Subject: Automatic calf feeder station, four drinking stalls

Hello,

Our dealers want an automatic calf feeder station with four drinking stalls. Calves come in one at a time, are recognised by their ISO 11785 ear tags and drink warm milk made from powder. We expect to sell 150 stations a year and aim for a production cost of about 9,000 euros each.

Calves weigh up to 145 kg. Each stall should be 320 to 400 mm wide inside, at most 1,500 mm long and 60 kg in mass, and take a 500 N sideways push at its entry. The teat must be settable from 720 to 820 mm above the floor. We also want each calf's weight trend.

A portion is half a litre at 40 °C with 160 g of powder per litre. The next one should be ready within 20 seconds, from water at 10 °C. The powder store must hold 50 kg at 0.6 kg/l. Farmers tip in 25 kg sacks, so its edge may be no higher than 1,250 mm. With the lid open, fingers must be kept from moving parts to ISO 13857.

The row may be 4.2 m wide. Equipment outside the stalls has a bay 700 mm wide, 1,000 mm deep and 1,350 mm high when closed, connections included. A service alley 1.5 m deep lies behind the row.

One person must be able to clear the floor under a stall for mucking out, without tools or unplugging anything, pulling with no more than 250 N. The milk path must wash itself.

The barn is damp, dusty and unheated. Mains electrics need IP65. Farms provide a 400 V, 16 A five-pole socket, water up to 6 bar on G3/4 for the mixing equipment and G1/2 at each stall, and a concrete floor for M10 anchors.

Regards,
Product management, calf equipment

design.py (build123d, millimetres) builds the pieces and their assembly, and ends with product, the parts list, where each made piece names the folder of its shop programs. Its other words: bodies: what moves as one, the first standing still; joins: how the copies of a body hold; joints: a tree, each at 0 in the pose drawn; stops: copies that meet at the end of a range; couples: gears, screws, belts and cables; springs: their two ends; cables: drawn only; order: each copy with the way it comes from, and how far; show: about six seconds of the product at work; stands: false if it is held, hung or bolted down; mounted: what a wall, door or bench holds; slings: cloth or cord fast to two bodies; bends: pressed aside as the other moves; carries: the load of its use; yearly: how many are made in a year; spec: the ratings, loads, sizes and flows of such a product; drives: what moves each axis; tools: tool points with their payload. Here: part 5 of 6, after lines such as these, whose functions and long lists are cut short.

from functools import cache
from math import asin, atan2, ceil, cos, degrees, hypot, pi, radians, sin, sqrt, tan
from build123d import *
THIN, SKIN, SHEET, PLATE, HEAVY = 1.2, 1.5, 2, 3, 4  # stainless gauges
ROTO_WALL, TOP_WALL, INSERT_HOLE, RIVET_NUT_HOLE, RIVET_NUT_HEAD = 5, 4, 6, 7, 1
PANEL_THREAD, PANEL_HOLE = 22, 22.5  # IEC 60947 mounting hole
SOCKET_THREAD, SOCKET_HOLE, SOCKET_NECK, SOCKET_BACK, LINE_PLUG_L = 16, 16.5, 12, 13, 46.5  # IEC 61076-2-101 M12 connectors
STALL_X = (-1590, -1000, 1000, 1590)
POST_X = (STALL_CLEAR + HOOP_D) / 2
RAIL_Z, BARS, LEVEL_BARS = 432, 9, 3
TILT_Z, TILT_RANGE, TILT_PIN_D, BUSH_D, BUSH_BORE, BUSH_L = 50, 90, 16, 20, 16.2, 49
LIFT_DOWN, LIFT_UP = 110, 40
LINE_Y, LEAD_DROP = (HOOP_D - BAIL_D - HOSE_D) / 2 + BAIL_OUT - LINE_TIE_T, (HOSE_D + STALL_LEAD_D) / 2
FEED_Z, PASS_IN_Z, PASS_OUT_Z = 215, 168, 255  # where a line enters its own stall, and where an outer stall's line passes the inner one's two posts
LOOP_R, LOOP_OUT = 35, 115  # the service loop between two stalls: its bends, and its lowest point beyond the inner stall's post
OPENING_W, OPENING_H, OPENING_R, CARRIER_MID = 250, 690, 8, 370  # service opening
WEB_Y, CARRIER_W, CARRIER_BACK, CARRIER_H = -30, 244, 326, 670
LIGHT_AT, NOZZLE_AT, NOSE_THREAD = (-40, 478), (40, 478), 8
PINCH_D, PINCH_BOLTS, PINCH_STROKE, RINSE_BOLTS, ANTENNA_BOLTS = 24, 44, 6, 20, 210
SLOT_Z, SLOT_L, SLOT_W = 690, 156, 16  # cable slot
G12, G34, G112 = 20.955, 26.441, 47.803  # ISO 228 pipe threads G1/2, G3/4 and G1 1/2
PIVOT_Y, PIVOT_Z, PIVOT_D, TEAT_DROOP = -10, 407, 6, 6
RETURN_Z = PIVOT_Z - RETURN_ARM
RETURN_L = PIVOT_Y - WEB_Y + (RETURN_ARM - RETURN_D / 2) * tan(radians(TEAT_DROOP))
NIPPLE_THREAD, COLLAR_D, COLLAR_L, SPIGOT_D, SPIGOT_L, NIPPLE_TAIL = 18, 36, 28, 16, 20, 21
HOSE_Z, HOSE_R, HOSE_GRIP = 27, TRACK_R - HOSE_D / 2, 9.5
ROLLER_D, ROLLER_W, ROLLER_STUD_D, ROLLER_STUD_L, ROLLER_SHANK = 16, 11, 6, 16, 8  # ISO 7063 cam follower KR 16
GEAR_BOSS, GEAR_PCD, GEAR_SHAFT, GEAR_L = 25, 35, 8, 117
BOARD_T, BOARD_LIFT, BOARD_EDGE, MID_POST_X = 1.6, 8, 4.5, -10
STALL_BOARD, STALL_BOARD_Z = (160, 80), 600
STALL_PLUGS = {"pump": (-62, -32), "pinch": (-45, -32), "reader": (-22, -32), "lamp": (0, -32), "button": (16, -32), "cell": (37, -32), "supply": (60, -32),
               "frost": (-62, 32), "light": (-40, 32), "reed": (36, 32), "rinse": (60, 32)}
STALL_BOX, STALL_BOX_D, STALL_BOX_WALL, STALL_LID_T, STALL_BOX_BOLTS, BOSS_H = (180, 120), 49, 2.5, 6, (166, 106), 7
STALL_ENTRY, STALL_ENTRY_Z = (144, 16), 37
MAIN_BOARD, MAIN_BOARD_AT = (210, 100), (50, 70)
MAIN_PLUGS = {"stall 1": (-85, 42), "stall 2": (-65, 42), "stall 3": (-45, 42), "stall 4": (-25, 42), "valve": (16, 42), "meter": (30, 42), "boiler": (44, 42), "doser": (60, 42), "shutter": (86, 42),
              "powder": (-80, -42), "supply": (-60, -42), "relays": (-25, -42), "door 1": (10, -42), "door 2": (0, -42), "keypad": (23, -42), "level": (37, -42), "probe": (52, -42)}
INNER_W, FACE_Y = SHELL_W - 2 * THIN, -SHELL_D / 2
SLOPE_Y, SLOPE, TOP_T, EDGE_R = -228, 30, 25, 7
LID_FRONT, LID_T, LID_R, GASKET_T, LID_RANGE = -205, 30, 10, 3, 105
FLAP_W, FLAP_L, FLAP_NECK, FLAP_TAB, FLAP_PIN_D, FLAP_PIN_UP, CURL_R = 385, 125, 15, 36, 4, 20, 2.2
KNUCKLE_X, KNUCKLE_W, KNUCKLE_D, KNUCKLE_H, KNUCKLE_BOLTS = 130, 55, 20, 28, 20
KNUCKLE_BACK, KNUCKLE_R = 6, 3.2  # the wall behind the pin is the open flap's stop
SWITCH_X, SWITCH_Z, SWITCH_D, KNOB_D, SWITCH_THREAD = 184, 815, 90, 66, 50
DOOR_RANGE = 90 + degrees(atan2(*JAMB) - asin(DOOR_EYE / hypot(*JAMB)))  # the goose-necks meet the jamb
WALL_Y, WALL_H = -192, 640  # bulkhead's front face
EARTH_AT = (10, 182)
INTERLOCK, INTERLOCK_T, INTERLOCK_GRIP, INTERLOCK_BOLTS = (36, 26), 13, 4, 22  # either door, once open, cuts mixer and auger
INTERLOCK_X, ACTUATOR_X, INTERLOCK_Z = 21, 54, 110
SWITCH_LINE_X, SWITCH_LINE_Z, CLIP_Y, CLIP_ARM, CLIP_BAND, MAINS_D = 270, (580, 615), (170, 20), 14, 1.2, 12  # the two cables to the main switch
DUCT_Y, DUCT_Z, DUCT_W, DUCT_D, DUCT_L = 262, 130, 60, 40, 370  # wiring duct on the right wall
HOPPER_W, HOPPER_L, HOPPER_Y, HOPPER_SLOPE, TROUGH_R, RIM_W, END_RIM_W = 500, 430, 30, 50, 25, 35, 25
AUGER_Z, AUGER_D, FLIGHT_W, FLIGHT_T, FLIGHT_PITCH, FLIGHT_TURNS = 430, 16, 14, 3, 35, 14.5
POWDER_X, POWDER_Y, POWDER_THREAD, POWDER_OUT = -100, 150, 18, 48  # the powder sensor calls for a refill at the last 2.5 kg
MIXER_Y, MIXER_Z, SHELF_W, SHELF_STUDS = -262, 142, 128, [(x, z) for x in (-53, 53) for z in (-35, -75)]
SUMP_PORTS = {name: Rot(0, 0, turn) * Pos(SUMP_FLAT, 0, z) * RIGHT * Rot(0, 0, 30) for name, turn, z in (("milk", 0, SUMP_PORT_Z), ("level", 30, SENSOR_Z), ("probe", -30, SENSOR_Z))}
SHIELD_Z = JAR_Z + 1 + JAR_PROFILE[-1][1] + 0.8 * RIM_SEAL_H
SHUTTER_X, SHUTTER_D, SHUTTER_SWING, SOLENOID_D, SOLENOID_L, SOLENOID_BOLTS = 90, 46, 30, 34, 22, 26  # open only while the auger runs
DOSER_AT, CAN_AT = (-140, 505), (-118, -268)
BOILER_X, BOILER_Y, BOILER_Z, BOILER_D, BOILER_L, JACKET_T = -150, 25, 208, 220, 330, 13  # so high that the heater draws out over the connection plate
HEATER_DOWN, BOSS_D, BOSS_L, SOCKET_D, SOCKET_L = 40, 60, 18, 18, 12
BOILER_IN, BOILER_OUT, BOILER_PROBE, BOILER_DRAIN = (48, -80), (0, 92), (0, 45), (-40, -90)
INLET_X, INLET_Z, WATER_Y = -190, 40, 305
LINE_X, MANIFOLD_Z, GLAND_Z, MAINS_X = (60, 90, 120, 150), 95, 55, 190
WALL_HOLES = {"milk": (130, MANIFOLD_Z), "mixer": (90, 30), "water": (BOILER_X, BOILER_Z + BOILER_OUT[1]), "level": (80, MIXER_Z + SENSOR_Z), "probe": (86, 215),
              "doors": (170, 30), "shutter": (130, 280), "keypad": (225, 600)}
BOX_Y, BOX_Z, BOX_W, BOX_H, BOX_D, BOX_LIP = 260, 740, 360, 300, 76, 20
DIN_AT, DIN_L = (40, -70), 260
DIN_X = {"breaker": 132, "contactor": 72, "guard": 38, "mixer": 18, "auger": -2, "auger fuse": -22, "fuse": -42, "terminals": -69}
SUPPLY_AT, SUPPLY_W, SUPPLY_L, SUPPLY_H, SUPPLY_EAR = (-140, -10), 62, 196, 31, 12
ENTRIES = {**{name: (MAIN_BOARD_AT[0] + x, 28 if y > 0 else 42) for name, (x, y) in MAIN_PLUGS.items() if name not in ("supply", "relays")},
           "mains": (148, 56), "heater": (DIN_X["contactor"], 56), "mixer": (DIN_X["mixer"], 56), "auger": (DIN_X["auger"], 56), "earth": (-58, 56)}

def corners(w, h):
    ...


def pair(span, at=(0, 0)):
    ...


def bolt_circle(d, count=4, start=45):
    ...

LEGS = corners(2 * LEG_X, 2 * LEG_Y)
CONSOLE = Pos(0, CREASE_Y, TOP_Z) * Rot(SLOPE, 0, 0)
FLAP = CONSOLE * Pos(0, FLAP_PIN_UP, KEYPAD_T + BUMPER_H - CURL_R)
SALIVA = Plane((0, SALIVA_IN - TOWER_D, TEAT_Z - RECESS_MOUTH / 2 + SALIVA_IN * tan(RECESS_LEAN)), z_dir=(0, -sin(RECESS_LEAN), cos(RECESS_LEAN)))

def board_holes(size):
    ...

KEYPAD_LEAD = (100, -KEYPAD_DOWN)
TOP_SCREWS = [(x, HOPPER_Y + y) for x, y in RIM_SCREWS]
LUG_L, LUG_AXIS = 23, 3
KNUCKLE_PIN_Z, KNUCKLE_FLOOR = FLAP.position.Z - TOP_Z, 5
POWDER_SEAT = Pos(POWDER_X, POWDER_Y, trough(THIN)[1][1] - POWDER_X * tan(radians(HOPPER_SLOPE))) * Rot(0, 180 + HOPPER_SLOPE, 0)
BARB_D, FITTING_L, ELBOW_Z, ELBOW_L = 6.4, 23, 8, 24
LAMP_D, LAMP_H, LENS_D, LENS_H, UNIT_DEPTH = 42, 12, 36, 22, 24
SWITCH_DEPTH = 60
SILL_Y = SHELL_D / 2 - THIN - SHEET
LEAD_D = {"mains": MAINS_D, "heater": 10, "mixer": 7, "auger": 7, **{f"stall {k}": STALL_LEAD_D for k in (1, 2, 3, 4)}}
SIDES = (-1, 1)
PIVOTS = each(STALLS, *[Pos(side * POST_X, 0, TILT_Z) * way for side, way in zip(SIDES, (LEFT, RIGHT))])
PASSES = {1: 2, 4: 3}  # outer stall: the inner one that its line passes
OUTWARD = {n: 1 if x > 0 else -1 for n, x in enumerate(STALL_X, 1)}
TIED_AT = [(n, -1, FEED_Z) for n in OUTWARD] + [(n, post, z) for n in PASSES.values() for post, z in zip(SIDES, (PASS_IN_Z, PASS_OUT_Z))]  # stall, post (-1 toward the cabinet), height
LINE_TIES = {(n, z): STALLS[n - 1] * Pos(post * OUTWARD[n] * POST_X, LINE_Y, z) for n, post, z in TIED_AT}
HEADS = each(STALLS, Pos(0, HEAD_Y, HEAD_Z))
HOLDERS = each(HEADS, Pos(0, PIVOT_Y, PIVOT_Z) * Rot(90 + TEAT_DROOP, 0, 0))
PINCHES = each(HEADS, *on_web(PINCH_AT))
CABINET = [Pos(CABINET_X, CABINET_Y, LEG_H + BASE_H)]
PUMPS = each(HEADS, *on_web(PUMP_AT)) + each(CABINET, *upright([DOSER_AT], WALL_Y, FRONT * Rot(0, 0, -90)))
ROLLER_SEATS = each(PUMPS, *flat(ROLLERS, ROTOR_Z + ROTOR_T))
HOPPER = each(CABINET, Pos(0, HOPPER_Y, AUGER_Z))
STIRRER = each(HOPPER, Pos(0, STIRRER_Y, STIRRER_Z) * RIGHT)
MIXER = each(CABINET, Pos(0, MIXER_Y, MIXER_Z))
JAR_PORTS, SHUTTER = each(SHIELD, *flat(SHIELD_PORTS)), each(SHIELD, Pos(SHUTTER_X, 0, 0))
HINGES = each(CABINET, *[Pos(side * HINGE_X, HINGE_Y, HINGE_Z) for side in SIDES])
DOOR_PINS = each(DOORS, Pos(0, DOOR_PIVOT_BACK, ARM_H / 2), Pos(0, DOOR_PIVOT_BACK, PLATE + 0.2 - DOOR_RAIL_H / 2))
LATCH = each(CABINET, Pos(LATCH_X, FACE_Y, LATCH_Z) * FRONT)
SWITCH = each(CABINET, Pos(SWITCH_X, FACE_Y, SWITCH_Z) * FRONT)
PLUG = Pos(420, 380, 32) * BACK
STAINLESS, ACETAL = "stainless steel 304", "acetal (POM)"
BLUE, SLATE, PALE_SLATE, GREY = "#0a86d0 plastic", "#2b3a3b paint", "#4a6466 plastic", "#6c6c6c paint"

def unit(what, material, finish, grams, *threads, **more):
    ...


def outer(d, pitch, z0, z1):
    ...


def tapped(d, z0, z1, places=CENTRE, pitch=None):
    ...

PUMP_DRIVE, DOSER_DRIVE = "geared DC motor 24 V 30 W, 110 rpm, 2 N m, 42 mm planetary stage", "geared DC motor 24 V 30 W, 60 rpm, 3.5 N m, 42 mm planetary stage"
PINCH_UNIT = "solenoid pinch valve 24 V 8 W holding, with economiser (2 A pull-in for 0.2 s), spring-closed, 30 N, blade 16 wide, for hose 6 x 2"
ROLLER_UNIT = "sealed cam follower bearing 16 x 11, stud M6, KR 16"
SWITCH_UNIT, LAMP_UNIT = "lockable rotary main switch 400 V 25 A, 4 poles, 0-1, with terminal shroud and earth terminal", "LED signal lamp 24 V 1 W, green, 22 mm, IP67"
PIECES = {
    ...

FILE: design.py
    "Signal lamp": unit(LAMP_UNIT, "PC", "#e6e6e6 plastic", 22, outer(PANEL_THREAD, 1.5, 0, -UNIT_DEPTH)),
    "Signal lens": unit(LAMP_UNIT, "PC", "#1f9a3c plastic", 10),
    "Training button": unit("piezo push button 24 V, 22 mm, IP68", "PBT-GF30", BLUE, 16, outer(PANEL_THREAD, 1.5, 0, -UNIT_DEPTH)),
    "Rinse inlet": unit("hose fitting G1/2 long thread for 6 mm hose, with cap nut", "stainless steel 316", "stainless steel", 60, outer(G12, 1.814, 0, -20)),
    "Teat": unit("flanged calf teat, 4 mm opening", "rubber NR", "#f2efe6 rubber", 28),
    "Teat nut": unit("knurled quick-release nut M18 x 1.5", "PA6", "#f0c020 plastic", 4, tapped(NIPPLE_THREAD, 0, 8, pitch=1.5)),
    "Holder bumper": unit("push-in rubber bumper 10 x 4, for a hole of 5", "rubber EPDM", "black rubber", 0.5),
    "Magnet": unit("countersunk ring magnet 10 x 3 for M3, nickel plated", "NdFeB", "nickel", 1.4),
    "Reed switch": unit("flat reed sensor 24 V 0.5 A, IP67", "PBT-GF30", "black plastic", 4),
    "Teat light": unit("panel LED lamp 24 V 0.5 W, white, M8, IP67", STAINLESS, "blackened stainless steel", 9, outer(NOSE_THREAD, 0.75, 0, -10)),
    "Rinse nozzle": unit("angled flat-jet nozzle M8 x 0.75 for 6 mm hose, with cap nut", "PP", BLUE, 2, outer(NOSE_THREAD, 0.75, 0, -10)),
    "Rinse valve": unit("water solenoid valve 24 V 5 W, 10 bar, closed at rest", "PA6-GF30", "black plastic", 110, tapped(4, 0, 8, pair(RINSE_BOLTS))),
    "Frost probe": unit("NTC temperature sensor 10 k with ring lug", "copper", "tin", 5),
    "Tag reader": unit("RFID reader 134.2 kHz 24 V 3 W, ISO 11785, potted with its ferrite-backed ring antenna", "PBT-GF30", "dark grey plastic", 320, tapped(4, 0, 9, pair(ANTENNA_BOLTS))),
    "Pinch valve": unit(PINCH_UNIT, "stainless steel 430", "black paint", 640, tapped(4, -SHEET, -SHEET - 6, pair(PINCH_BOLTS))),
    "Pinch plunger": unit(PINCH_UNIT, "stainless steel 430", "stainless steel", 16),
    "Branch tee": unit("barbed hose tee 6 mm", "PP", "white plastic", 2),
    "Check valve": unit("barbed check valve 6 mm, food grade", "PP", "#f0c020 plastic", 8),
    "Saliva drain": unit("spin-weld hose tail for 12 mm hose", "HDPE", BLUE, 2.5),
    "Tilt buffer": unit("rubber buffer 40 x 40, tapped hole M8, 70 Shore A, 200 N/mm", "rubber NR", "black rubber", 80, tapped(8, 0, -10)),
    "Cover seal": unit("push-on edge seal for a wall of 2.5, 290 long", "rubber EPDM", "black rubber", 12),
    "Stall box": unit("junction box 180 x 120 x 49, IP66, with two split cable grommets", "PC", "light grey plastic", 190, tapped(4, 0, 8, corners(*STALL_BOX_BOLTS)),
                      tapped(4, STALL_BOX_D, STALL_BOX_D - 8, corners(*STALL_BOX_BOLTS)), tapped(3, BOSS_H, BOSS_H - 5, board_holes(STALL_BOARD))),
    "Stall box lid": unit("clear junction box lid 180 x 120, with foamed-in gasket", "PC", "clear", 90),
    "Cover post": unit("hexagon standoff M4 x 60, male and female", STAINLESS, "stainless steel", 20, outer(4, 0.7, 0, -8), tapped(4, 60, 48)),
    "Pump motor": unit(PUMP_DRIVE, "steel and zinc", "steel", 690, tapped(4, 0, -8, bolt_circle(GEAR_PCD))),
    "Pump motor shaft": unit(PUMP_DRIVE, "steel C45", "steel", 12),
    "Doser motor": unit(DOSER_DRIVE, "steel and zinc", "steel", 690, tapped(4, 0, -8, bolt_circle(GEAR_PCD))),
    "Doser motor shaft": unit(DOSER_DRIVE, "steel C45", "steel", 12),
    "Roller stud": unit(ROLLER_UNIT, "stainless steel 420", "stainless steel", 8, outer(ROLLER_STUD_D, 1, -ROLLER_SHANK, -ROLLER_STUD_L)),
    "Roller": unit(ROLLER_UNIT, "stainless steel 420", "stainless steel", 11),
}

NUMBERS = range(1, len(STALL_X) + 1)
DOSER = len(PUMPS)  # the detergent pump is the fifth hose pump


def of(number, *pieces):
    """The copies in that stall, pump, side frame or door; (name, count) where it has several."""
    counted = [(piece, 1) if isinstance(piece, str) else piece for piece in pieces]
    return [f"{name}-{(number - 1) * count + k + 1}" for name, count in counted for k in range(count)]


def point(frame, x=0, y=0, z=0):
    return [round(v, 3) for v in (frame * Pos(x, y, z)).position]


def way(frame, x, y, z):
    return [round(v, 6) + 0 for v in (frame * Pos(x, y, z)).position - frame.position]


def join(firsts, seconds, how):
    return [[a, b, how] for a in firsts for b in seconds]


def paired(firsts, seconds, how):
    return [[a, b, how] for a, b in zip(firsts, seconds)]


# What moves as one
BAR_KINDS = [("Long bar", LEVEL_BARS), "Fourth bar", "Fifth bar", "Sixth bar", "Seventh bar", "Eighth bar", "Ninth bar"]
FRAME_PIECES = [("Cross tube", 2), ("Height rail", 2), "Spine", "Kick plate", "Cell pad", "Kick panel", ("Kick screw", 4), ("Kick nut", 4), "Load cell", ("Cell screw", 2), "Spreader", "Deck", ("Deck screw", 2), "Mat",
                ("Deck beam", 4), ("Overload nut", 2), ("Overload lock nut", 2), ("Overload screw", 2)]
SIDE_PIECES = ["Hoop", "Middle rail", *BAR_KINDS, "Foot", ("Panel tab", 4), "Hose guide", "Side panel", ("Panel screw", 4), "Tilt bush", "Buffer lug", "Tilt buffer", "Buffer screw"]
PUMP_PIECES = ["Pump body", ("Pump screw", 4), "Pump lid", ("Pump lid screw", 2)]
DOOR_PIECES = ["Door rail", "Keeper", ("Door magnet stud", 2), "Door magnet", ("Door magnet nut", 2)]
HEAD_PIECES = ["Teat housing", ("Housing insert", 4), "Signal lamp", "Signal lens", "Training button", "Lamp nut", "Button nut", "Head socket", "Cell socket", ("Head socket nut", 2),
               "Head plug", "Cell plug", "Hose gland", "Hose gland nut", "Rinse inlet", "Rinse inlet nut", "Saliva drain", "Carrier", ("Carrier screw", 4), ("Carrier nut", 5),
               ("Height stud", 4), ("Height nut", 4), "Holder fork", "Stop bridge", ("Holder bumper", 2), "Holder pin", "Holder clip", "Reed switch", ("Reed screw", 2), "Teat light", "Rinse nozzle",
               "Rinse valve", ("Rinse valve screw", 2), "Frost probe", "Tag reader", "Pinch valve", ("Unit screw", 5), "Branch tee", "Pinch hose", "Link hose", "Check valve", "Spring spigot",
               "Return spring", "Slot grommet", "Stall box", ("Stall box screw", 4), "Stall board", ("Stall board screw", 6), "Stall box lid", ("Stall lid screw", 4), ("Cover post", 4), "Cover seal",
               "Service cover", ("Cover screw", 4), "Pump motor", "Pump hose", *PUMP_PIECES]
BODIES = {
    "cabinet": ["Floor pan-1"],
    "auger": of(1, "Auger shaft", "Auger flight", "Auger motor hub", "Auger pin"),
    "stirrer": of(1, "Stirrer wheel", "Stirrer hub", ("Stirrer screw", 3), ("Stirrer nut", 3)),
    "shutter": of(1, "Shutter shaft", "Shutter", "Shutter nut"),
    "mixer": of(1, "Mixer motor shaft", "Impeller", "Impeller nut"),
    "lid": of(1, "Lid", ("Lid rivet nut", 5), ("Hinge leaf", 2), ("Hinge leaf screw", 4)) + of(2, "Stay eye", "Stay screw"),
    "flap": ["Flap-1"],
    "left door": ["Left door-1", *of(1, *DOOR_PIECES)],
    "right door": ["Right door-1", *of(2, *DOOR_PIECES)],
    "latch": of(1, "Latch knob", "Latch tongue", "Tongue screw"),
    "main switch": ["Main switch knob-1"],
}

# The open flap leans on the knuckles' back walls, 11 degrees past its dead centre and clear of the lid's sweep
wall_edge = (KNUCKLE_BACK, KNUCKLE_H - KNUCKLE_PIN_Z)
FLAP_RANGE = round(90 + SLOPE + degrees(atan2(*wall_edge) - asin((CURL_R + SHEET) / hypot(*wall_edge))), 1)


def hinge(name, on, frame, axis, span=None, **more):
    return {"name": name, "type": "hinge", "on": on, "moves": name, "at": point(frame), "axis": axis, **({"range": [0, round(span, 1)]} if span else {}), **more}


JOINTS = [
    hinge("auger", "cabinet", HOPPER[0], [0, 1, 0]),
    hinge("stirrer", "cabinet", STIRRER[0], [-1, 0, 0]),
    hinge("mixer", "cabinet", MIXER[0], [0, 0, 1]),
    hinge("shutter", "cabinet", SHUTTER[0], [0, 0, 1], SHUTTER_SWING),
    hinge("lid", "cabinet", HINGES[0], [-1, 0, 0], LID_RANGE, holds_by="hand"),
    hinge("flap", "cabinet", CABINET[0] * FLAP, [-1, 0, 0], FLAP_RANGE, holds_by="hand"),
    hinge("latch", "cabinet", LATCH[0], [0, -1, 0], 90, holds_by=["Latch body-1", "Latch knob-1"]),
    hinge("left door", "cabinet", DOOR_PINS[0], [0, 0, -1], DOOR_RANGE, holds_by="hand", after={"latch": 90}),
    hinge("right door", "cabinet", DOOR_PINS[2], [0, 0, 1], DOOR_RANGE, holds_by="hand", after={"latch": 90}),
    hinge("main switch", "cabinet", SWITCH[0], [0, -1, 0], 90, holds_by=["Main switch-1", "Main switch knob-1"]),
]
STOPS = [{"joint": "flap", "at": FLAP_RANGE, "between": ["Flap-1", "Flap knuckle-1"]},
         {"joint": "flap", "at": 0, "between": ["Flap-1", "Flap bumper-1"]},
         {"joint": "left door", "at": 0, "between": ["Left door-1", "Door stop-1"]},
         {"joint": "right door", "at": 0, "between": ["Right door-1", "Door stop-1"]}]
# The auger moves about 20 g a turn: 80 g for half a litre at 160 g/l take 4 s
DRIVES = [{"joint": "auger", "by": ["Auger motor-1", "Auger motor hub-1"], "rated": 10, "peak": 18, "speed": 56 * 6},
          {"joint": "mixer", "by": ["Mixer motor-1", "Mixer motor shaft-1"], "rated": 0.4, "peak": 0.8, "speed": 2800 * 6},
          {"joint": "shutter", "by": ["Shutter solenoid-1", "Shutter shaft-1"], "rated": 0.06, "peak": 0.06, "speed": 300}]
SPRINGS = []

DIN_UNITS = of(1, "Residual-current breaker", "Contactor", "Guard contactor", ("Solid-state relay", 2), "Terminal block", "Fuse holder", "Auger fuse holder")

# Lapped sheets are spot welded; tubes, vessels and plates on edge are TIG welded, the duplex tubes with filler 2209
# Threads that turn or shake (roller studs, set screws, magnet, tongue, pump, pinch valve and auger screws) get thread locker; the flange nuts are serrated
JOINS = [
    *join(["Shell-1"], of(1, "Floor pan", "Top frame", "Bulkhead", "Connection plate", ("Box stand", 2), "Door stop", "Clip plate", "Switch plate"), "weld"),
    *join(of(1, ("Clip stud", 4)), ["Clip plate-1"], "press"),
    *join(of(1, ("Door switch stud", 4)), ["Switch plate-1"], "weld"),
    ["Wiring duct-1", "Shell-1", "glue"],
    ["Spring stud-1", "Door stop-1", "press"],
    *paired(of(1, ("Stand stud", 4)), 2 * of(1, ("Box stand", 2)), "press"),
    *join(of(1, ("Door arm", 2)), ["Bulkhead-1"], "weld"),
    *join(of(1, ("Floor stud", 5)), ["Floor pan-1"], "press"),
    *join(of(1, ("Shelf stud", 4), ("Shield nut", 2)), ["Bulkhead-1"], "press"),
    *join(of(1, ("Bulkhead grommet", len(WALL_HOLES))), ["Bulkhead-1"], "snap"),
    ["Drain grommet-1", "Connection plate-1", "snap"],
    *join(of(1, ("Rear nut", 6)), ["Shell-1"], "press"),
    *join(of(1, "Boiler front", "Boiler rear"), of(1, "Boiler shell", "Boiler stay"), "weld"),
    *paired(of(1, ("Boiler socket", 4), "Heater boss"), ["Boiler front-1"] + ["Boiler rear-1"] * 4, "weld"),
    ["Boiler jacket-1", "Boiler shell-1", "glue"],
    *join(of(1, ("Hopper end", 2)), of(1, "Hopper", ("Stirrer bar", 2)), "weld"),
    *(welded for k in (1, 2) for welded in join(of(k, ("Hopper nut", 4)), of(k, "Hopper end"), "weld")),
    *join(of(1, ("Grid bracket", 4)), ["Hopper-1"], "weld"),
    *paired(of(1, ("Grid nut", 4)), of(1, ("Grid bracket", 4)), "press"),
    *join(of(1, ("Grid rib", 2)), ["Guard grid-1"], "weld"),
    ["Auger flight-1", "Auger shaft-1", "weld"],
    *join(of(1, ("Outlet sleeve", 4)), ["Powder outlet-1"], "press"),
    ["Auger seal-1", "Auger bearing-1", "press"],
    *join(["Auger pin-1"], ["Auger shaft-1", "Auger motor hub-1"], "press"),
    ["Mixer jar-1", "Jar foot-1", "weld"],
    *join(["Jar ring-1"], of(1, "Jar foot", "Mixer sump"), "press"),
    ["Mixer seal-1", "Mixer sump-1", "press"],
    ["Rim seal-1", "Mixer jar-1", "press"],
    *join(["Chute web-1"], of(1, "Fly shield", "Powder chute"), "weld"),
    ["Detergent can-1", "Floor pan-1", "rests"],
    *join(of(1, ("Box end", 2)), ["Control box-1"], "weld"),
    *join(of(1, ("Box nut", 4), ("Box stud", 4), ("Main standoff", 6)), ["Control box-1"], "press"),
    *(pressed for k in (1, 2) for pressed in join(of(k + 2, ("Box nut", 2)), of(k, "Box end"), "press")),
    ["Box gasket-1", "Box cover-1", "glue"],
    *join(of(1, ("Window nut", 4)), ["Box cover-1"], "press"),
    ["Entry grommet-1", "Control box-1", "snap"],
    *join(DIN_UNITS, ["DIN rail-1"], "snap"),
    *join(of(1, ("Top insert", 4)), ["Top-1"], "press"),
    *join(of(1, ("Top rivet nut", 5)), ["Top-1"], "stake"),
    *join(of(1, ("Lid rivet nut", 5)), ["Lid-1"], "stake"),
    *join(["Lid stay-1"], of(1, ("Stay eye", 2)), "crimp"),
    ["Lid gasket-1", "Top-1", "press"],
    *join(of(1, ("Flap bumper", 2)), ["Keypad-1"], "glue"),
    *paired(of(1, ("Flap pin", 2)), of(1, ("Flap knuckle", 2)), "press"),
    *join(of(1, *DOOR_PIECES[:3]), ["Left door-1"], "weld"),
    *join(of(2, *DOOR_PIECES[:3]), ["Right door-1"], "weld"),
    ["Doser hose-1", f"Pump body-{DOSER}", "press"],
]

for n in NUMBERS:
    frame, head, teat, pinch = (f"{name} {n}" for name in ("tilt", "height", "teat", "pinch valve"))
    sides = (2 * n - 1, 2 * n)
    BODIES[frame] = [copy for side in sides for copy in of(side, *SIDE_PIECES)] + of(n, *FRAME_PIECES)
    BODIES[head] = of(n, *HEAD_PIECES)
    BODIES[teat] = of(n, "Teat holder", "Magnet", "Magnet screw", "Nipple dowel", "Teat nipple", "Teat", "Teat collar", "Teat nut", "Teat elbow")
    BODIES[pinch] = of(n, "Pinch plunger")
    studs, rail, beams = of(n, ("Height stud", 4)), of(n, ("Height rail", 2))[0], of(n, ("Deck beam", 4))
    JOINTS += [
        hinge(frame, "cabinet", PIVOTS[2 * n - 1], [-1, 0, 0], TILT_RANGE),  # its weight keeps its feet on the floor, and past the dead centre its buffers
        {"name": head, "type": "slide", "on": frame, "moves": head, "at": point(HEADS[n - 1], 0, 0, CARRIER_MID), "axis": [0, 0, 1], "range": [-LIFT_DOWN, LIFT_UP],
         "holds_by": [of(n, ("Height nut", 4))[0], rail]},
        hinge(teat, head, HOLDERS[n - 1], [-1, 0, 0], 2 * TEAT_DROOP),
        {"name": pinch, "type": "slide", "on": head, "moves": pinch, "at": point(PINCHES[n - 1]), "axis": [0, -1, 0], "range": [0, PINCH_STROKE]},
    ]
    STOPS += [{"joint": head, "at": -LIFT_DOWN, "between": [studs[0], rail]},
              {"joint": head, "at": LIFT_UP, "between": [studs[1], rail]},
              *({"joint": teat, "at": at, "between": [f"Teat holder-{n}", bumper]} for at, bumper in zip((0, 2 * TEAT_DROOP), of(n, ("Holder bumper", 2))))]
    DRIVES.append({"joint": pinch, "by": of(n, "Pinch valve", "Pinch plunger"), "rated": 30, "peak": 30, "speed": 60})
    SPRINGS.append({"copy": f"Return spring-{n}", "from": [head, point(HEADS[n - 1], 0, WEB_Y, RETURN_Z)], "to": [teat, point(HEADS[n - 1], 0, WEB_Y + RETURN_L, RETURN_Z)]})
    for side in sides:
        JOINS += join(of(side, "Hoop"), of(side, "Middle rail", *BAR_KINDS, "Foot", ("Panel tab", 4), "Hose guide", "Height rail", "Buffer lug") + of(n, ("Cross tube", 2)), "weld")
        JOINS += join(of(side, *BAR_KINDS), of(side, "Middle rail"), "weld") + [[*of(side, "Tilt bush", "Hoop"), "press"]]
    JOINS += [
        *join([of(n, ("Cross tube", 2))[0], *of(n, "Kick plate", "Cell pad", ("Overload nut", 2))], of(n, "Spine"), "weld"),
        *join(beams[:2], [*beams[2:], f"Spreader-{n}"], "weld"),
        *join(beams, of(n, "Deck"), "weld"),
        [*of(n, "Mat", "Deck"), "snap"],
        *join(of(n, ("Housing insert", 4)), of(n, "Teat housing"), "press"),
        [*of(n, "Saliva drain", "Teat housing"), "weld"],
        [*of(n, "Cover seal", "Service cover"), "press"],
        *join(of(n, "Holder fork", "Stop bridge"), of(n, "Carrier"), "weld"),
        *join(of(n, ("Height stud", 4), ("Carrier nut", 5), "Spring spigot"), of(n, "Carrier"), "press"),
        [*of(n, "Slot grommet", "Carrier"), "snap"],
        *paired(of(n, ("Holder bumper", 2)), of(n, "Carrier", "Stop bridge"), "press"),
        [*of(n, "Nipple dowel", "Teat holder"), "press"],
        [*of(n, "Teat", "Teat nipple"), "press"],
        *join(of(n, "Pump hose", "Pinch hose", "Link hose"), of(n, "Branch tee"), "press"),
        [*of(n, "Check valve", "Link hose"), "press"],
        [*of(n, "Pump hose", "Pump body"), "press"],
    ]

for k, (n, post, _) in enumerate(TIED_AT, 1):
    BODIES[f"tilt {n}"].append(f"Line tie-{k}")
    JOINS.append([f"Line tie-{k}", of(n, ("Hose guide", 2))[SIDES.index(post * OUTWARD[n])], "tie"])

# A pump moves 4.4 ml a turn: 0.5 l a minute in a stall. The calf sucks its drink past the pump, and the one mixer serves one stall at a time
# Backward, with the pinch valve shut, the pump draws milk or wash water from the jar into its branch, and on to the drain
# Forward, with the pinch valve open, the check valve shuts and it pushes the branch's fill out through the teat: a squirt for a new calf, or the teat's wash
for n, pump in enumerate(PUMPS, 1):
    name, on = (f"pump {n}", f"height {n}") if n < DOSER else ("doser", "cabinet")
    motor, torque, rpm = (of(n, "Pump motor", "Pump motor shaft"), 2, 110) if n < DOSER else (of(1, "Doser motor", "Doser motor shaft"), 3.5, 60)
    BODIES[name] = [motor[1], *of(n, "Pump rotor", "Rotor set screw", ("Roller stud", 2), ("Roller nut", 2))]
    JOINTS.append(hinge(name, on, pump, way(pump, 0, 0, 1)))
    DRIVES.append({"joint": name, "by": motor, "rated": torque, "peak": torque, "speed": rpm * 6})  # the bridge limits the current to the rated one
    for k, letter in enumerate("ab", 2 * n - 1):
        BODIES[f"{name} roller {letter}"] = [f"Roller-{k}"]
        JOINTS.append(hinge(f"{name} roller {letter}", name, ROLLER_SEATS[k - 1], way(pump, 0, 0, 1)))


# Order of assembly
TO_RIGHT, TO_LEFT, BEHIND, BEFORE, ABOVE, BELOW = [1, 0, 0], [-1, 0, 0], [0, 1, 0], [0, -1, 0], [0, 0, 1], [0, 0, -1]


def put(names, source=None, travel=60, **more):
    return {"put": names, **({"from": source, "travel": travel} if source else {}), **more}


def built(name, steps, source=None, travel=60, **more):
    """A group that is built aside and then put in."""
    return [{"group": name, "steps": steps}, put([f"@{name}"], source, travel, **more)]


def pump_steps(n, motor, hose):
    out, back = way(PUMPS[n - 1], 0, 0, 1), way(PUMPS[n - 1], 0, 0, -1)
    return [put(motor, back), put(of(n, "Pump body"), out), put(of(n, ("Pump screw", 4)), out),
            *built(f"rotor {n}", [put(of(n, "Pump rotor")), *(put(of(k, "Roller stud", "Roller"), out) for k in (2 * n - 1, 2 * n)), put(of(n, ("Roller nut", 2)), back)], out),
            put(of(n, "Rotor set screw"), way(PUMPS[n - 1], 1, 0, 0), 45), put(hose, in_place="threaded"), put(of(n, "Pump lid"), out), put(of(n, ("Pump lid screw", 2)), out)]


def side_frame_steps(side):
    return [put(of(side, "Hoop")), put(of(side, *BAR_KINDS), BELOW), put(of(side, "Middle rail"), BELOW, 480),
            put(of(side, ("Panel tab", 4)), TO_RIGHT if side % 2 else TO_LEFT), put(of(side, "Hose guide"), BEHIND), put(of(side, "Foot"), BELOW)]

def frame_steps(n):
    tie, cross = of(n, ("Cross tube", 2))
    return [*side_frame_steps(2 * n - 1),
            *built(f"spine {n}", [put(of(n, "Spine")), put([tie], TO_RIGHT, 300), put(of(n, "Kick plate", "Cell pad"), ABOVE, 150)], TO_RIGHT),
            put([cross], TO_RIGHT), *built(f"side frame {n}", side_frame_steps(2 * n), TO_RIGHT), put(of(n, ("Height rail", 2), ("Buffer lug", 2)), BEHIND),
            put(of(n, ("Tilt buffer", 2)), BEHIND), put(of(n, ("Buffer screw", 2)), BEFORE),
            *(put(of(n, (name, 2)), ABOVE) for name in ("Overload nut", "Overload lock nut", "Overload screw")),
            put(of(2 * n - 1, "Tilt bush"), TO_LEFT), put(of(2 * n, "Tilt bush"), TO_RIGHT),
            put(of(n, "Load cell"), ABOVE), put(of(n, ("Cell screw", 2)), ABOVE),
            *built(f"deck {n}", [put(of(n, "Deck")), put(of(n, "Spreader"), BELOW), *(put(of(k, ("Deck beam", 2)), BELOW) for k in (2 * n - 1, 2 * n))], ABOVE),
            put(of(n, ("Deck screw", 2)), ABOVE), put(of(n, "Mat"), ABOVE)]


def holder_steps(n):
    out, back = way(HOLDERS[n - 1], 0, 0, 1), way(HOLDERS[n - 1], 0, 0, -1)
    return [*built(f"holder {n}", [put(of(n, "Teat holder")), put(of(n, "Magnet"), back), put(of(n, "Magnet screw"), back)], path=[[0, 6, 0], [0, 0, -160], [0, 80, 0]]),
            put(of(n, "Holder pin"), TO_RIGHT), put(of(n, "Holder clip"), BELOW, 30), put(of(n, "Return spring"), BELOW, 30),
            put(of(n, "Nipple dowel"), out), put(of(n, "Teat nipple"), out), put(of(n, "Teat nut"), back), put(of(n, "Teat elbow"), back)]


def carrier_steps(n):
    front_bumper, rear_bumper = of(n, ("Holder bumper", 2))
    return [put(of(n, "Carrier")), put(of(n, "Holder fork", "Stop bridge"), BEHIND),
            put(of(n, ("Height stud", 4), ("Carrier nut", 5), "Spring spigot", "Slot grommet"), BEFORE),
            put([front_bumper], path=[[0, 10, 0], [0, 0, -40], [0, 60, 0]]), put([rear_bumper], path=[[0, -10, 0], [0, 0, -40], [0, 60, 0]]),
            *holder_steps(n),
            put(of(n, "Reed switch", "Teat light", "Rinse nozzle", "Frost probe", "Stall box", ("Cover post", 4)), BEHIND), put(of(n, ("Stall box screw", 4), "Tag reader"), BEFORE),
            put(of(n, "Stall board"), BEHIND),
            put(of(n, "Pinch valve", "Pinch plunger"), BEFORE, 120),
            put(of(n, ("Reed screw", 2), ("Unit screw", 5), ("Stall board screw", 6)), BEHIND), put(of(n, "Stall box lid"), BEHIND), put(of(n, ("Stall lid screw", 4)), BEHIND),
            *pump_steps(n, of(n, "Pump motor", "Pump motor shaft"), of(n, "Pump hose")),
            *built(f"milk line {n}", [put(of(n, "Branch tee")), put(of(n, "Pinch hose"), ABOVE), put(of(n, "Link hose"), BELOW), put(of(n, "Check valve"), BELOW)], path=[[30, 0, 0], [0, 60, 0]]),
            put(of(n, "Rinse valve"), BEHIND), put(of(n, ("Rinse valve screw", 2)), BEFORE)]


def head_steps(n):
    return [put(of(n, "Teat housing")), put(of(n, ("Housing insert", 4)), BEHIND), put(of(n, "Hose gland"), BELOW),
            put(of(n, "Saliva drain"), path=[way(SALIVA.location, 0, 0, -40), [0, 160, 0]]),
            put(of(n, "Rinse inlet", "Head socket", "Cell socket", "Hose gland nut"), path=[[0, 0, 60], [-40, 0, 0], [0, 160, 0]]), put(of(n, "Rinse inlet nut", ("Head socket nut", 2)), BELOW),
            put(of(n, "Signal lamp", "Signal lens"), ABOVE), put(of(n, "Lamp nut"), path=[[0, 0, -60], [0, 100, 0]]),
            put(of(n, "Training button"), TO_RIGHT), put(of(n, "Button nut"), path=[[-60, 0, 0], [0, 140, 0]]),
            *built(f"carrier {n}", carrier_steps(n), BEHIND, 200), put(of(n, ("Carrier screw", 4)), BEHIND),
            *(put(of(n, name), way(HOLDERS[n - 1], 0, 0, 1), 130) for name in ("Teat", "Teat collar"))]


def stall_steps(n):
    sides = [step for side, out in ((2 * n - 1, TO_LEFT), (2 * n, TO_RIGHT))
             for step in (put(of(side, "Side panel"), out), put(of(side, ("Panel screw", 4)), out), put(of(side, "Shoe"), BELOW),
                          put(of(side, "Tilt pin"), out, 80), put(of(side, "Tilt clip"), BEHIND, 40))]
    return [*frame_steps(n), *built(f"head {n}", head_steps(n), path=[[0, -20, 0], [0, 0, -90], [0, -1300, 0]]), put(of(n, ("Height nut", 4)), BEHIND),
            *built(f"service cover {n}", [put(of(n, "Service cover")), put(of(n, "Cover seal"), BEFORE)], BEHIND), put(of(n, ("Cover screw", 4)), BEHIND), put(of(n, "Head plug", "Cell plug"), BELOW),
            put(of(n, "Kick panel"), path=[[0, -2, 0], [0, 0, 12], [450, 0, 0]]), put(of(n, ("Kick screw", 4)), BEFORE),
            put(of(n, ("Kick nut", 4)), BEHIND), *sides]


def through_door(forward, across, up=0):
    return [move for move in ([0, -forward, 0], [0, 0, up], [across, 0, 0], [0, -260, 0]) if any(move)]


def door_steps(k, side, door):
    inward = [-60 * side, 0, 0]
    return [*built(f"door {k}", [put([door]), put(of(k, *DOOR_PIECES[:3]), BEHIND), *(put(of(k, piece), BEHIND) for piece in DOOR_PIECES[3:])],
                   turn={"at": point(DOOR_PINS[2 * k - 1]), "axis": [0, 0, side], "angle": 90}, path=[[-32 * side, 0, 0], [0, -120, 0]]),
            put(of(k, "Door washer"), path=[[0, 30, 0], inward, OUT_AT_TOP]), put(of(k, ("Door pin", 2)), path=[[0, 0, 30], inward, OUT_AT_TOP]),
            put(of(k, ("Door clip", 2)), path=[[0, 30, 0], inward, OUT_AT_TOP])]


OUT_AT_REAR, OUT_AT_TOP = [0, 620, 0], [0, 0, 900]
CONSOLE_UP = way(CONSOLE, 0, 0, 1)
ORDER = [
    put(["Shell-1"]), put(["Connection plate-1"], BEFORE), put(of(1, ("Rear nut", 6)), BEFORE), *built("door stop", [put(["Door stop-1"]), put(["Spring stud-1"], BEFORE)], BEHIND),
    put(["Floor pan-1"], BELOW), put(["Switch plate-1"], BEHIND), put(of(1, ("Door switch stud", 4)), BEHIND),
    *built("clip plate", [put(["Clip plate-1"]), put(of(1, ("Clip stud", 4)), TO_RIGHT)], TO_LEFT), put(["Bulkhead-1"], ABOVE, 1000),
    *(step for k in (2, 1) for step in built(f"box stand {k}", [put(of(k, "Box stand")), put(of(k, "Stand stud") + of(k + 2, "Stand stud"), BEFORE)], ABOVE, 500)),
    put(of(1, ("Door arm", 2)), ABOVE, 1000), put(["Top frame-1"], ABOVE),
    put(of(1, ("Floor stud", 5)), BELOW), put(of(1, ("Shelf stud", 4), ("Shield nut", 2), ("Bulkhead grommet", len(WALL_HOLES))), BEHIND),
    put(of(1, ("Bulkhead gland", 2)), BEFORE), put(of(1, ("Bulkhead gland nut", 2)), path=[[0, 30, 0], [-100, 0, 0], OUT_AT_TOP]),
    put(of(1, ("Cable clip", 4)), TO_LEFT), put(of(1, ("Clip nut", 4)), TO_LEFT),
    put(of(1, ("Door switch", 2)), BEHIND), put(of(1, ("Door switch nut", 4)), BEHIND),
    put(["Base-1"], BELOW), put(of(1, ("Leg", 4)), BELOW, 100), put(["Earth lug-1"], ABOVE), put(["Earth nut-1"], ABOVE),
    *(put(of(k, "Leg bolt"), path=[[0, 0, 60], [-x / 2, 0, 0], [0, 0, 150], [0, y, 0]]) for k, (x, y) in enumerate(LEGS, 1)),
    *built("water inlet", [put(["Pressure reducer-1"]), put(["Water meter-1"], TO_RIGHT), put(["Water valve-1"], TO_RIGHT)], path=[[0, -30, 0], [0, 0, 150], [60, 0, 0], OUT_AT_REAR]),
    *built("manifold", [put(["Milk manifold-1"]), put(["Manifold inlet-1"], TO_LEFT), put(["Manifold plug-1"], TO_RIGHT),
                        put(of(1, ("Manifold outlet", 4)), BEHIND)], path=[[0, -30, 0], [0, 0, 100], OUT_AT_REAR]),
    put(of(1, "Inlet nut", ("Manifold screw", 2), "Drain grommet", "Mains gland"), BEHIND), put(of(1, ("Line socket", 4), "Mains gland nut"), path=[[0, -60, 0], [0, 0, 150], OUT_AT_REAR]),
    put(of(1, ("Line socket nut", 4)), BEHIND), put(["Wiring duct-1"], path=[[-120, 0, 0], OUT_AT_REAR]),
    *built("boiler", [put(["Boiler shell-1"]), put(["Boiler front-1"], BEFORE), put(["Boiler rear-1"], BEHIND), put(["Boiler stay-1"], BEHIND, 360), put(["Boiler socket-1"], BEFORE),
                      put(of(1, ("Boiler socket", 4), "Heater boss")[1:], BEHIND), put(["Boiler jacket-1"], in_place="wound"),
                      put(["Boiler fitting-1"], BEFORE), put(["Boiler fitting-2", "Boiler probe-1", "Safety valve-1"], BEHIND, 100)], path=[[0, 0, 150], [90, 0, 0], OUT_AT_REAR]),
    put(of(1, ("Boiler nut", 4)), ABOVE, 1000),
    *built("mixer", [put(["Mixer sump-1"]), put(["Mixer seal-1"], ABOVE), put(["Mixer shelf-1"], BELOW), put(of(1, ("Sump screw", 4)), BELOW, 110),
                     put(of(1, "Mixer motor", "Mixer motor shaft"), BELOW, 160), put(of(1, ("Mixer motor screw", 4)), BELOW, 140), put(["Impeller-1"], ABOVE),
                     *(put(of(k, ("Mixer motor nut", 2)), path=[[0, 0, 12], [0, -90 * side, 0]]) for k, side in enumerate(SIDES, 1)),
                     put(["Impeller nut-1"], ABOVE),
                     *(put([name], way(port, 0, 0, 1)) for name, port in zip(of(1, "Sump fitting", "Level electrode", "Jar probe"), SUMP_PORTS.values()))],
           path=[[0, -11, 0], [135, 0, 0], [0, 0, 80], [0, -260, 0]]),
    *(put(of(k, ("Shelf nut", 2)), path=through_door(15, 60 * side)) for k, side in enumerate(SIDES, 1)),
    *pump_steps(DOSER, of(1, "Doser motor", "Doser motor shaft"), ["Doser hose-1"]),
    *built("hopper", [put(["Hopper-1"]), *built("front end", [put(["Hopper end-1"]), put(of(1, ("Hopper nut", 4)), BEHIND)], BEFORE), put(of(1, ("Stirrer bar", 2)), BEHIND),
                      *built("rear end", [put(["Hopper end-2"]), put(of(2, ("Hopper nut", 4)), BEFORE)], BEHIND),
                      *(step for k in range(1, 5) for step in built(f"grid bracket {k}", [put(of(k, "Grid bracket")), put(of(k, "Grid nut"), BELOW)], ABOVE, 120)),
                      *built("powder sensor", [put(["Powder sensor-1"]), put(["Powder sensor nut-1"], way(POWDER_SEAT, 0, 0, -1))], way(POWDER_SEAT, 0, 0, 1)),
                      put(["Powder sensor nut-2"], way(POWDER_SEAT, 0, 0, -1), 30)], ABOVE, 620),
    *built("powder outlet", [put(["Powder outlet-1"]), put(of(1, ("Outlet sleeve", 4)), BEHIND)], path=through_door(19, 135)),
    put(of(1, ("Outlet screw", 4)), path=through_door(118, 135)),
    *built("auger", [put(["Auger shaft-1"]), put(["Auger flight-1"], BEFORE, 560)], BEHIND, 660),
    *built("auger bearing", [put(["Auger bearing-1"]), put(["Auger seal-1"], BEFORE)], BEHIND, 120),
    put(of(1, "Auger motor", "Auger motor hub"), BEHIND, 120), put(of(1, ("Auger motor screw", 4)), BEHIND, 120), put(["Auger pin-1"], TO_LEFT, 40),
    *built("stirrer", [put(["Stirrer hub-1"]), put(["Stirrer wheel-1"], TO_RIGHT), put(of(1, ("Stirrer screw", 3)), TO_RIGHT), put(of(1, ("Stirrer nut", 3)), TO_LEFT)],
           path=[[0, -7, 0], [0, 0, 520]]),
    put(["Stirrer pin-1"], path=[[70, 0, 0], OUT_AT_TOP]), put(["Stirrer clip-1"], ABOVE, 400),
    *built("guard grid", [put(["Guard grid-1"]), put(of(1, ("Grid rib", 2)), ABOVE)], ABOVE, 100), put(of(1, ("Grid screw", 4)), ABOVE, 100),
    *built("jar", [put(["Jar foot-1"]), put(["Mixer jar-1"], ABOVE), put(["Jar ring-1"], BELOW), put(["Rim seal-1"], ABOVE)], path=through_door(0, 135, 36)),
    *built("fly shield", [put(["Fly shield-1"]), put(["Chute web-1"], ABOVE), put(of(1, "Powder chute", ("Jar elbow", 2)), ABOVE), put(of(1, ("Elbow nut", 2)), BELOW),
                          put(of(1, "Shutter solenoid", "Shutter shaft"), BELOW), put(of(1, ("Solenoid screw", 2)), ABOVE),
                          put(["Shutter-1"], ABOVE, 80, turn={"at": point(SHUTTER[0]), "axis": ABOVE, "angle": SHUTTER_SWING}), put(["Shutter nut-1"], ABOVE)],
           path=[[52, 0, 0], [0, -8, 8], [68, 0, 0], [0, -260, 0]]),
    *(put(of(k, "Shield screw"), path=through_door(15, 80 * side)) for k, side in enumerate(SIDES, 1)),
    put(["Detergent can-1"], path=through_door(0, 0, 100)), put(["Door spring-1"], path=[[0, 20, 0], OUT_AT_TOP]), put(["Spring nut-1"], path=[[0, 20, 0], OUT_AT_TOP]),
    *door_steps(1, -1, "Left door-1"), *door_steps(2, 1, "Right door-1"),
    put(["Latch nut-1"], path=[[0, 20, 0], OUT_AT_TOP]), put(["Latch tongue-1"], ABOVE, 500, turn={"at": point(LATCH[0]), "axis": BEFORE, "angle": 90}),
    put(of(1, "Latch body", "Latch knob"), BEFORE), put(["Tongue screw-1"], path=[[0, 30, 0], OUT_AT_TOP]),
    put(of(1, "Main switch", "Main switch knob"), BEFORE, 80), put(["Switch nut-1"], BEHIND, 70),
    *built("top", [put(["Top-1"]), put(of(1, ("Top insert", 4)), BELOW), put(of(1, ("Top rivet nut", 4)), BEHIND), put(["Top rivet nut-5"], TO_RIGHT), put(["Keypad-1"], CONSOLE_UP),
                   put(of(1, ("Keypad screw", 4), ("Flap bumper", 2)), CONSOLE_UP), put(of(1, ("Flap knuckle", 2), "Lid gasket"), ABOVE), put(of(1, ("Knuckle screw", 4)), ABOVE),
                   put(["Flap-1"], ABOVE), put(["Flap pin-1"], TO_LEFT), put(["Flap pin-2"], TO_RIGHT)], ABOVE, 120),
    *(put(of(k, "Top screw"), path=[[0, 0, -130], [0, 290 - y, 0], [-x / 2, 0, 0], OUT_AT_REAR]) for k, (x, y) in enumerate(TOP_SCREWS, 1)),
    put(["Stay eye-1"], TO_RIGHT), put(["Stay screw-1"], TO_RIGHT),
    *built("lid", [put(["Lid-1"]), put(of(1, ("Lid rivet nut", 4)), BEHIND), *(put(of(k, "Hinge base", "Hinge leaf"), BEHIND) for k in (1, 2)),
                   put(of(1, ("Hinge leaf screw", 4)), BEHIND), *(put([name], BELOW) for name in ("Lid rivet nut-5", "Stay eye-2", "Stay screw-2"))], ABOVE),
    put(of(1, ("Hinge base screw", 4)), BEHIND), put(["Lid stay-1"], in_place="threaded"),
    *built("control box", [put(["Control box-1"]), put(["Box end-1"], TO_LEFT), put(["Box end-2"], TO_RIGHT), put(of(1, ("Box nut", 8), ("Box stud", 4), ("Main standoff", 6)), BEFORE, 90),
                           put(["Entry grommet-1"], BELOW), put(of(1, "DIN rail", "Power supply", "Main board"), BEHIND, 100),
                           put(of(1, ("Box stud nut", 4), ("Main board screw", 6)), BEHIND, 100), put(DIN_UNITS, BEHIND, 100)], BEHIND, 120),
    put(of(1, ("Stand nut", 4)), BEHIND, 120),
    *built("box cover", [put(["Box cover-1"]), put(of(1, ("Window nut", 4), "Box gasket"), BEFORE), put(["Breaker window-1"], BEHIND), put(of(1, ("Window screw", 4)), BEHIND)], BEHIND),
    put(of(1, ("Box cover screw", 8)), BEHIND), put(["Heater-1"], BEHIND, 480),
    put(["Rear panel-1"], BEHIND), put(of(1, ("Rear screw", 6), ("Line plug", 4)), BEHIND),
    put(["Mains plug-1"], ABOVE),
    *(step for n in NUMBERS for step in built(f"stall {n}", stall_steps(n), ABOVE, 100)),
    put(of(1, ("Line tie", len(TIED_AT))), in_place="tied"),
]


# Cables and hoses; the site's water hoses, to the cabinet's G3/4 and each stall's G1/2, are no part of the product
def laid(body, frame, d, *corners):
    """A run that is straight between its corners and bends there at five diameters, or as widely as the straights allow."""
    places = [Vector(*c) for c in corners]
    legs = [b - a for a, b in zip(places, places[1:])]
    cuts = [0, *(5 * d * tan(radians(a.get_angle(b) / 2)) for a, b in zip(legs, legs[1:])), 0]
    room = [1, *(min(1, leg.length / max(a + b, 1)) for leg, a, b in zip(legs, cuts, cuts[1:])), 1]
    cuts = [cut * min(a, b) for cut, a, b in zip(cuts, room, room[1:])]
    through = []
    for start, leg, a, b in zip(places, legs, cuts, cuts[1:]):
        marks = [a, leg.length - b] if leg.length - a - b > 1 else [a if b else leg.length]
        through += [[body, point(frame, *(start + leg.normalized() * mark)), way(frame, *leg.normalized())] for mark in marks]
    return through


def hung(before, places, after):
    """Two runs and the free span between them, through places (body, point)."""
    points = [Vector(*p) for p in (before[-1][1], *(p for _, p in places), after[0][1])]
    return [*before, *([body, list(p), way(Pos(), *((b - a).normalized() + (c - b).normalized()).normalized())] for (body, p), a, b, c in zip(places, points, points[1:], points[2:])), *after]


def tied(n, z):
    """Where a milk hose lies in that stall's tie at that height."""
    return [f"tilt {n}", point(LINE_TIES[n, z]), [OUTWARD[n], 0, 0]]


def loop_half(n, z, x, rise):
    """The two bends between that tie and the tilt axis at x, in the plane through both; rise is -1 on the way down, 1 on the way up."""
    plane, reach, out = Pos(x, 0, TILT_Z) * Rot(-degrees(atan2(LINE_Y, z - TILT_Z)), 0, 0), hypot(LINE_Y, z - TILT_Z), OUTWARD[n]
    lower = [(LOOP_R * sin(a), LOOP_R * (1 - cos(a)), a) for a in map(radians, (0, 45, 90))]
    upper = [(2 * LOOP_R - along, reach - up, a) for along, up, a in lower[::-1]]
    return [[f"tilt {n}", point(plane, rise * out * along, 0, up), way(plane, out * cos(a), 0, rise * sin(a))] for along, up, a in (lower + upper)[::rise]]


def tied_run(n):
    """That stall's milk hose from its first tie to its last. It crosses between two stalls on their common tilt axis, so tipping either only twists it."""
    if n not in PASSES:
        return [tied(n, FEED_Z)]
    inner = PASSES[n]
    x = STALL_X[inner - 1] + OUTWARD[n] * (POST_X + LOOP_OUT)
    return [tied(inner, PASS_IN_Z), tied(inner, PASS_OUT_Z), *loop_half(inner, PASS_OUT_Z, x, -1), *loop_half(n, FEED_Z, x, 1)[1:], tied(n, FEED_Z)]


def under(n, run):
    """That stall's supply lead along the underside of a run of its milk hose."""
    return [[body, point(Pos(*place), *Vector(z, 0, -x).normalized() * OUTWARD[n] * LEAD_DROP), [x, y, z]] for body, place, (x, y, z) in run]


def cable(d, through, finish="grey plastic"):
    return {"d": d, "finish": finish, "through": through}


def in_cabinet(d, *corners, finish="grey plastic"):
    return cable(d, laid("cabinet", CABINET[0], d, *corners), finish)


def in_box(x, y, z):
    return x, BOX_Y + z, BOX_Z - y


def from_main(name, up):
    """From that plug of the main board toward the box's cover."""
    x, y = (a + b for a, b in zip(MAIN_BOARD_AT, MAIN_PLUGS[name]))
    return [in_box(x, y, BOARD_LIFT + BOARD_T), in_box(x, y, up)]


def from_box(name, low):
    """From the main board or the DIN rail through the box's floor, down to that height."""
    x, z = ENTRIES[name]
    inside = from_main(name, z) if name in MAIN_PLUGS else [in_box(x, DIN_LOW, z)]
    return [*inside, (x, BOX_Y + z, low)]


def lane(name):
    """Where that lead runs in the wiring duct."""
    row, column = divmod(DUCTED.index(name), 4)
    return INNER_W / 2 - DUCT_D + 8 * (column + 1), DUCT_Y + 11 * (row - 2)


def down_duct(name, low):
    level = DUCT_Z + DUCT_L + 25 + 8 * (DUCTED.index(name) % 5)
    return [*from_box(name, level), (*lane(name), level), (*lane(name), low)]


def to_switch(z, x):
    """Along the right wall in its clips, and through a gland in the bulkhead to the main switch."""
    wall = INNER_W / 2 - SKIN - CLIP_BAND - MAINS_D / 2
    return [(wall, CLIP_Y[0] + 40, z), (wall, CLIP_Y[1] - 40, z), (SWITCH_LINE_X, WALL_Y + 50, z), (SWITCH_LINE_X, WALL_Y - 90, z), (x, -215, SWITCH_Z), (x, SWITCH_BACK, SWITCH_Z)]


def bridge(d, first, second, z):
    """A loop over the DIN rail from one unit to another."""
    return in_cabinet(d, *(in_box(DIN_X[name], y, z) for name, y in ((first, DIN_HIGH), (first, DIN_HIGH - 26), (second, DIN_HIGH - 26), (second, DIN_HIGH))))


def to_sump(name, low):
    """From the main board through the bulkhead to a sensor in the mixer's sump."""
    (x, z), port = WALL_HOLES[name], Pos(0, MIXER_Y, MIXER_Z) * SUMP_PORTS[name]
    corner = point(port, 0, 0, (x - port.position.X) / way(port, 0, 0, 1)[0])
    over_hose = [(x, corner[1], z)] if z > corner[2] else []
    return in_cabinet(WIRE_D, *down_duct(name, low), (x, -70, low), (x, -70, z), *over_hose, corner, point(port, 0, 0, FITTING_L))


def from_stall_board(name, y=None):
    """From a lower plug down out of the stall box; from an upper one up out of it, and forward through the carrier's slot to y."""
    x, z, entry = STALL_PLUGS[name][0], STALL_BOARD_Z - STALL_PLUGS[name][1], WEB_Y + STALL_ENTRY_Z
    start = [(x, WEB_Y + BOSS_H + BOARD_T, z), (x, entry, z)]
    return [*start, (x, entry, STALL_BOARD_Z - 70)] if z < STALL_BOARD_Z else [*start, (x, entry, SLOT_Z), (x, y, SLOT_Z)]


WIRE_D, HOSE_FINISH = 4, "#e8e2cf plastic"
DIN_LOW, DIN_HIGH = DIN_AT[1] + 45, DIN_AT[1] - 45
DUCTED = ["doser", "earth", "mixer", "heater", "level", "probe", "shutter", "door 1", "valve", "meter", "boiler", "door 2", "stall 1", "stall 2", "stall 3", "stall 4", "inlet"]
PLUG_END, HEAD_SOCKET_TOP = SOCKET_NECK + LINE_PLUG_L, ROTO_WALL + SOCKET_BACK
HOSE_Y, LANE_X = WEB_Y + HOSE_Z, 135
JAR_TOP = MIXER_Z + SHIELD_Z + SHEET
BOILER_BACK = BOILER_Y + BOILER_L / 2 + PLATE + SOCKET_L
SWITCH_BACK, DOSER_Y = FACE_Y + SWITCH_DEPTH, WALL_Y - HOSE_Z
# For each stall: its outlet, and its line's sag down to the tilt axis, from where it rises to the first tie; after its last tie each line has a slack loop under the head
UPPER_SAG_Z, LOWER_SAG_Z = TILT_Z + 14, TILT_Z - 6  # two lines, one over the other
LINES = {1: (LINE_X[1], [(-100, 140, 180), (-310, 100, 115), (-520, 95, 97), (-660, 0, LOWER_SAG_Z)]),
         2: (LINE_X[0], [(-100, 115, 245), (-305, 100, 190), (-540, 100, 127), (-650, 0, UPPER_SAG_Z)]),
         3: (LINE_X[3], [(215, 115, 225), (470, 0, UPPER_SAG_Z)]),
         4: (LINE_X[2], [(210, 140, 180), (470, 0, LOWER_SAG_Z)])}
HEAD_SLACK = {-1: [(90, -20, 165)], 1: [(-110, 5, 190), (-10, 5, 160)]}  # in the stalls left and right of the cabinet

CABLES = [
    # Mains
    cable(MAINS_D, hung([["cabinet", point(PLUG), BEFORE]], [("cabinet", (270, 230, 70))],
                        laid("cabinet", CABINET[0], MAINS_D, (MAINS_X, SILL_Y + 30, GLAND_Z), (MAINS_X, lane("inlet")[1], GLAND_Z), (*lane("inlet"), 75), (*lane("inlet"), 545),
                             *to_switch(SWITCH_LINE_Z[1], SWITCH_X + 14))), "black rubber"),
    in_cabinet(MAINS_D, *from_box("mains", 520), (240, 305, 520), *to_switch(SWITCH_LINE_Z[0], SWITCH_X - 14), finish="black rubber"),
    in_cabinet(WIRE_D, *down_duct("earth", 16), (120, EARTH_AT[1], SHEET + LUG_AXIS), (EARTH_AT[0] + LUG_L, EARTH_AT[1], SHEET + LUG_AXIS), finish="#7aa83a plastic"),
    bridge(6, "breaker", "contactor", 55), bridge(WIRE_D, "breaker", "terminals", 30), bridge(WIRE_D, "breaker", "fuse", 36), bridge(WIRE_D, "fuse", "guard", 42),
    bridge(3, "guard", "mixer", 58), bridge(3, "guard", "auger fuse", 50), bridge(3, "auger fuse", "auger", 58),
    *(in_cabinet(WIRE_D, *(in_box(*place, z) for place in ((DIN_X[name], DIN_HIGH), (DIN_X[name], DIN_HIGH - 26), (x, DIN_HIGH - 26), (x, SUPPLY_AT[1] - SUPPLY_L / 2))))
      for name, x, z in (("fuse", SUPPLY_AT[0] - 15, 24), ("terminals", SUPPLY_AT[0] + 15, 18))),
    in_cabinet(LEAD_D["heater"], *down_duct("heater", 40), (60, 236, 40), (-40, 236, 12), (BOILER_X, 236, 12), (BOILER_X, 236, BOILER_Z - HEATER_DOWN - 38), finish="black rubber"),
    in_cabinet(LEAD_D["mixer"], *down_duct("mixer", 35), *((WALL_HOLES["mixer"][0], y, WALL_HOLES["mixer"][1]) for y in (-120, -240)), *((x, MIXER_Y - 48, MIXER_Z - 74) for x in (90, 22))),
    in_cabinet(LEAD_D["auger"], *from_box("auger", 510), (228, 292, 510), (228, 292, AUGER_Z - 15), (154, 292, AUGER_Z - 15)),
    # 24 V and signals
    in_cabinet(6, *from_main("supply", 30), in_box(-70, 45, 30), in_box(-75, 125, 20), *(in_box(SUPPLY_AT[0] + 20, y, 20) for y in (125, SUPPLY_AT[1] + SUPPLY_L / 2))),
    *(in_cabinet(3, *from_main("relays", 40), in_box(DIN_X[name], DIN_LOW + 15, 40), in_box(DIN_X[name], DIN_LOW, 40)) for name in ("contactor", "guard", "mixer", "auger")),
    in_cabinet(WIRE_D, *down_duct("valve", 22), (-20, 260, 22), (INLET_X + 105, 260, 84), (INLET_X + 105, WATER_Y - 14, 84)),
    in_cabinet(WIRE_D, *down_duct("meter", 28), (INLET_X + 55, 252, 28), (INLET_X + 55, WATER_Y - 19, 28)),
    in_cabinet(WIRE_D, *down_duct("boiler", 70), (-70, 250, 70), *((x, y, BOILER_Z + BOILER_PROBE[1]) for x, y in ((-70, 250), (BOILER_X, 250), (BOILER_X, BOILER_BACK + FITTING_L)))),
    in_cabinet(WIRE_D, *down_duct("doser", 44), (256, 60, 44), (60, -20, 44), (60, -20, 340), (DOSER_AT[0], -20, 340), *((DOSER_AT[0], y, DOSER_AT[1]) for y in (-20, WALL_Y + SHEET + GEAR_L + 2))),
    in_cabinet(WIRE_D, *from_box("keypad", 560), (WALL_HOLES["keypad"][0], 290, 560), *((WALL_HOLES["keypad"][0], y, WALL_HOLES["keypad"][1]) for y in (100, -245)), (100, -245, 800),
               *(point(CONSOLE, *KEYPAD_LEAD, z) for z in (-70, -14))),
    in_cabinet(WIRE_D, *from_box("powder", 540), (-165, 300, 460), *(point(Pos(0, HOPPER_Y, AUGER_Z) * POWDER_SEAT, 0, 0, POWDER_OUT + out) for out in (35, 0))),
    in_cabinet(WIRE_D, *down_duct("shutter", 64), (WALL_HOLES["shutter"][0], -70, 64), *((WALL_HOLES["shutter"][0], y, WALL_HOLES["shutter"][1]) for y in (-70, MIXER_Y)),
               *((SHUTTER_X, MIXER_Y, z) for z in (WALL_HOLES["shutter"][1], MIXER_Z + SHIELD_Z - SOLENOID_L))),
    *(in_cabinet(WIRE_D, *down_duct(f"door {k}", 30), *((WALL_HOLES["doors"][0] + 3 * side, y, WALL_HOLES["doors"][1]) for y in (-120, -250)), (110, FACE_Y + 8, 9 + 3 * side),
                 *((side * INTERLOCK_X, FACE_Y + 8, z) for z in (9 + 3 * side, INTERLOCK_Z - INTERLOCK[0] / 2))) for k, side in enumerate(SIDES, 1)),
    to_sump("level", 56), to_sump("probe", 60),
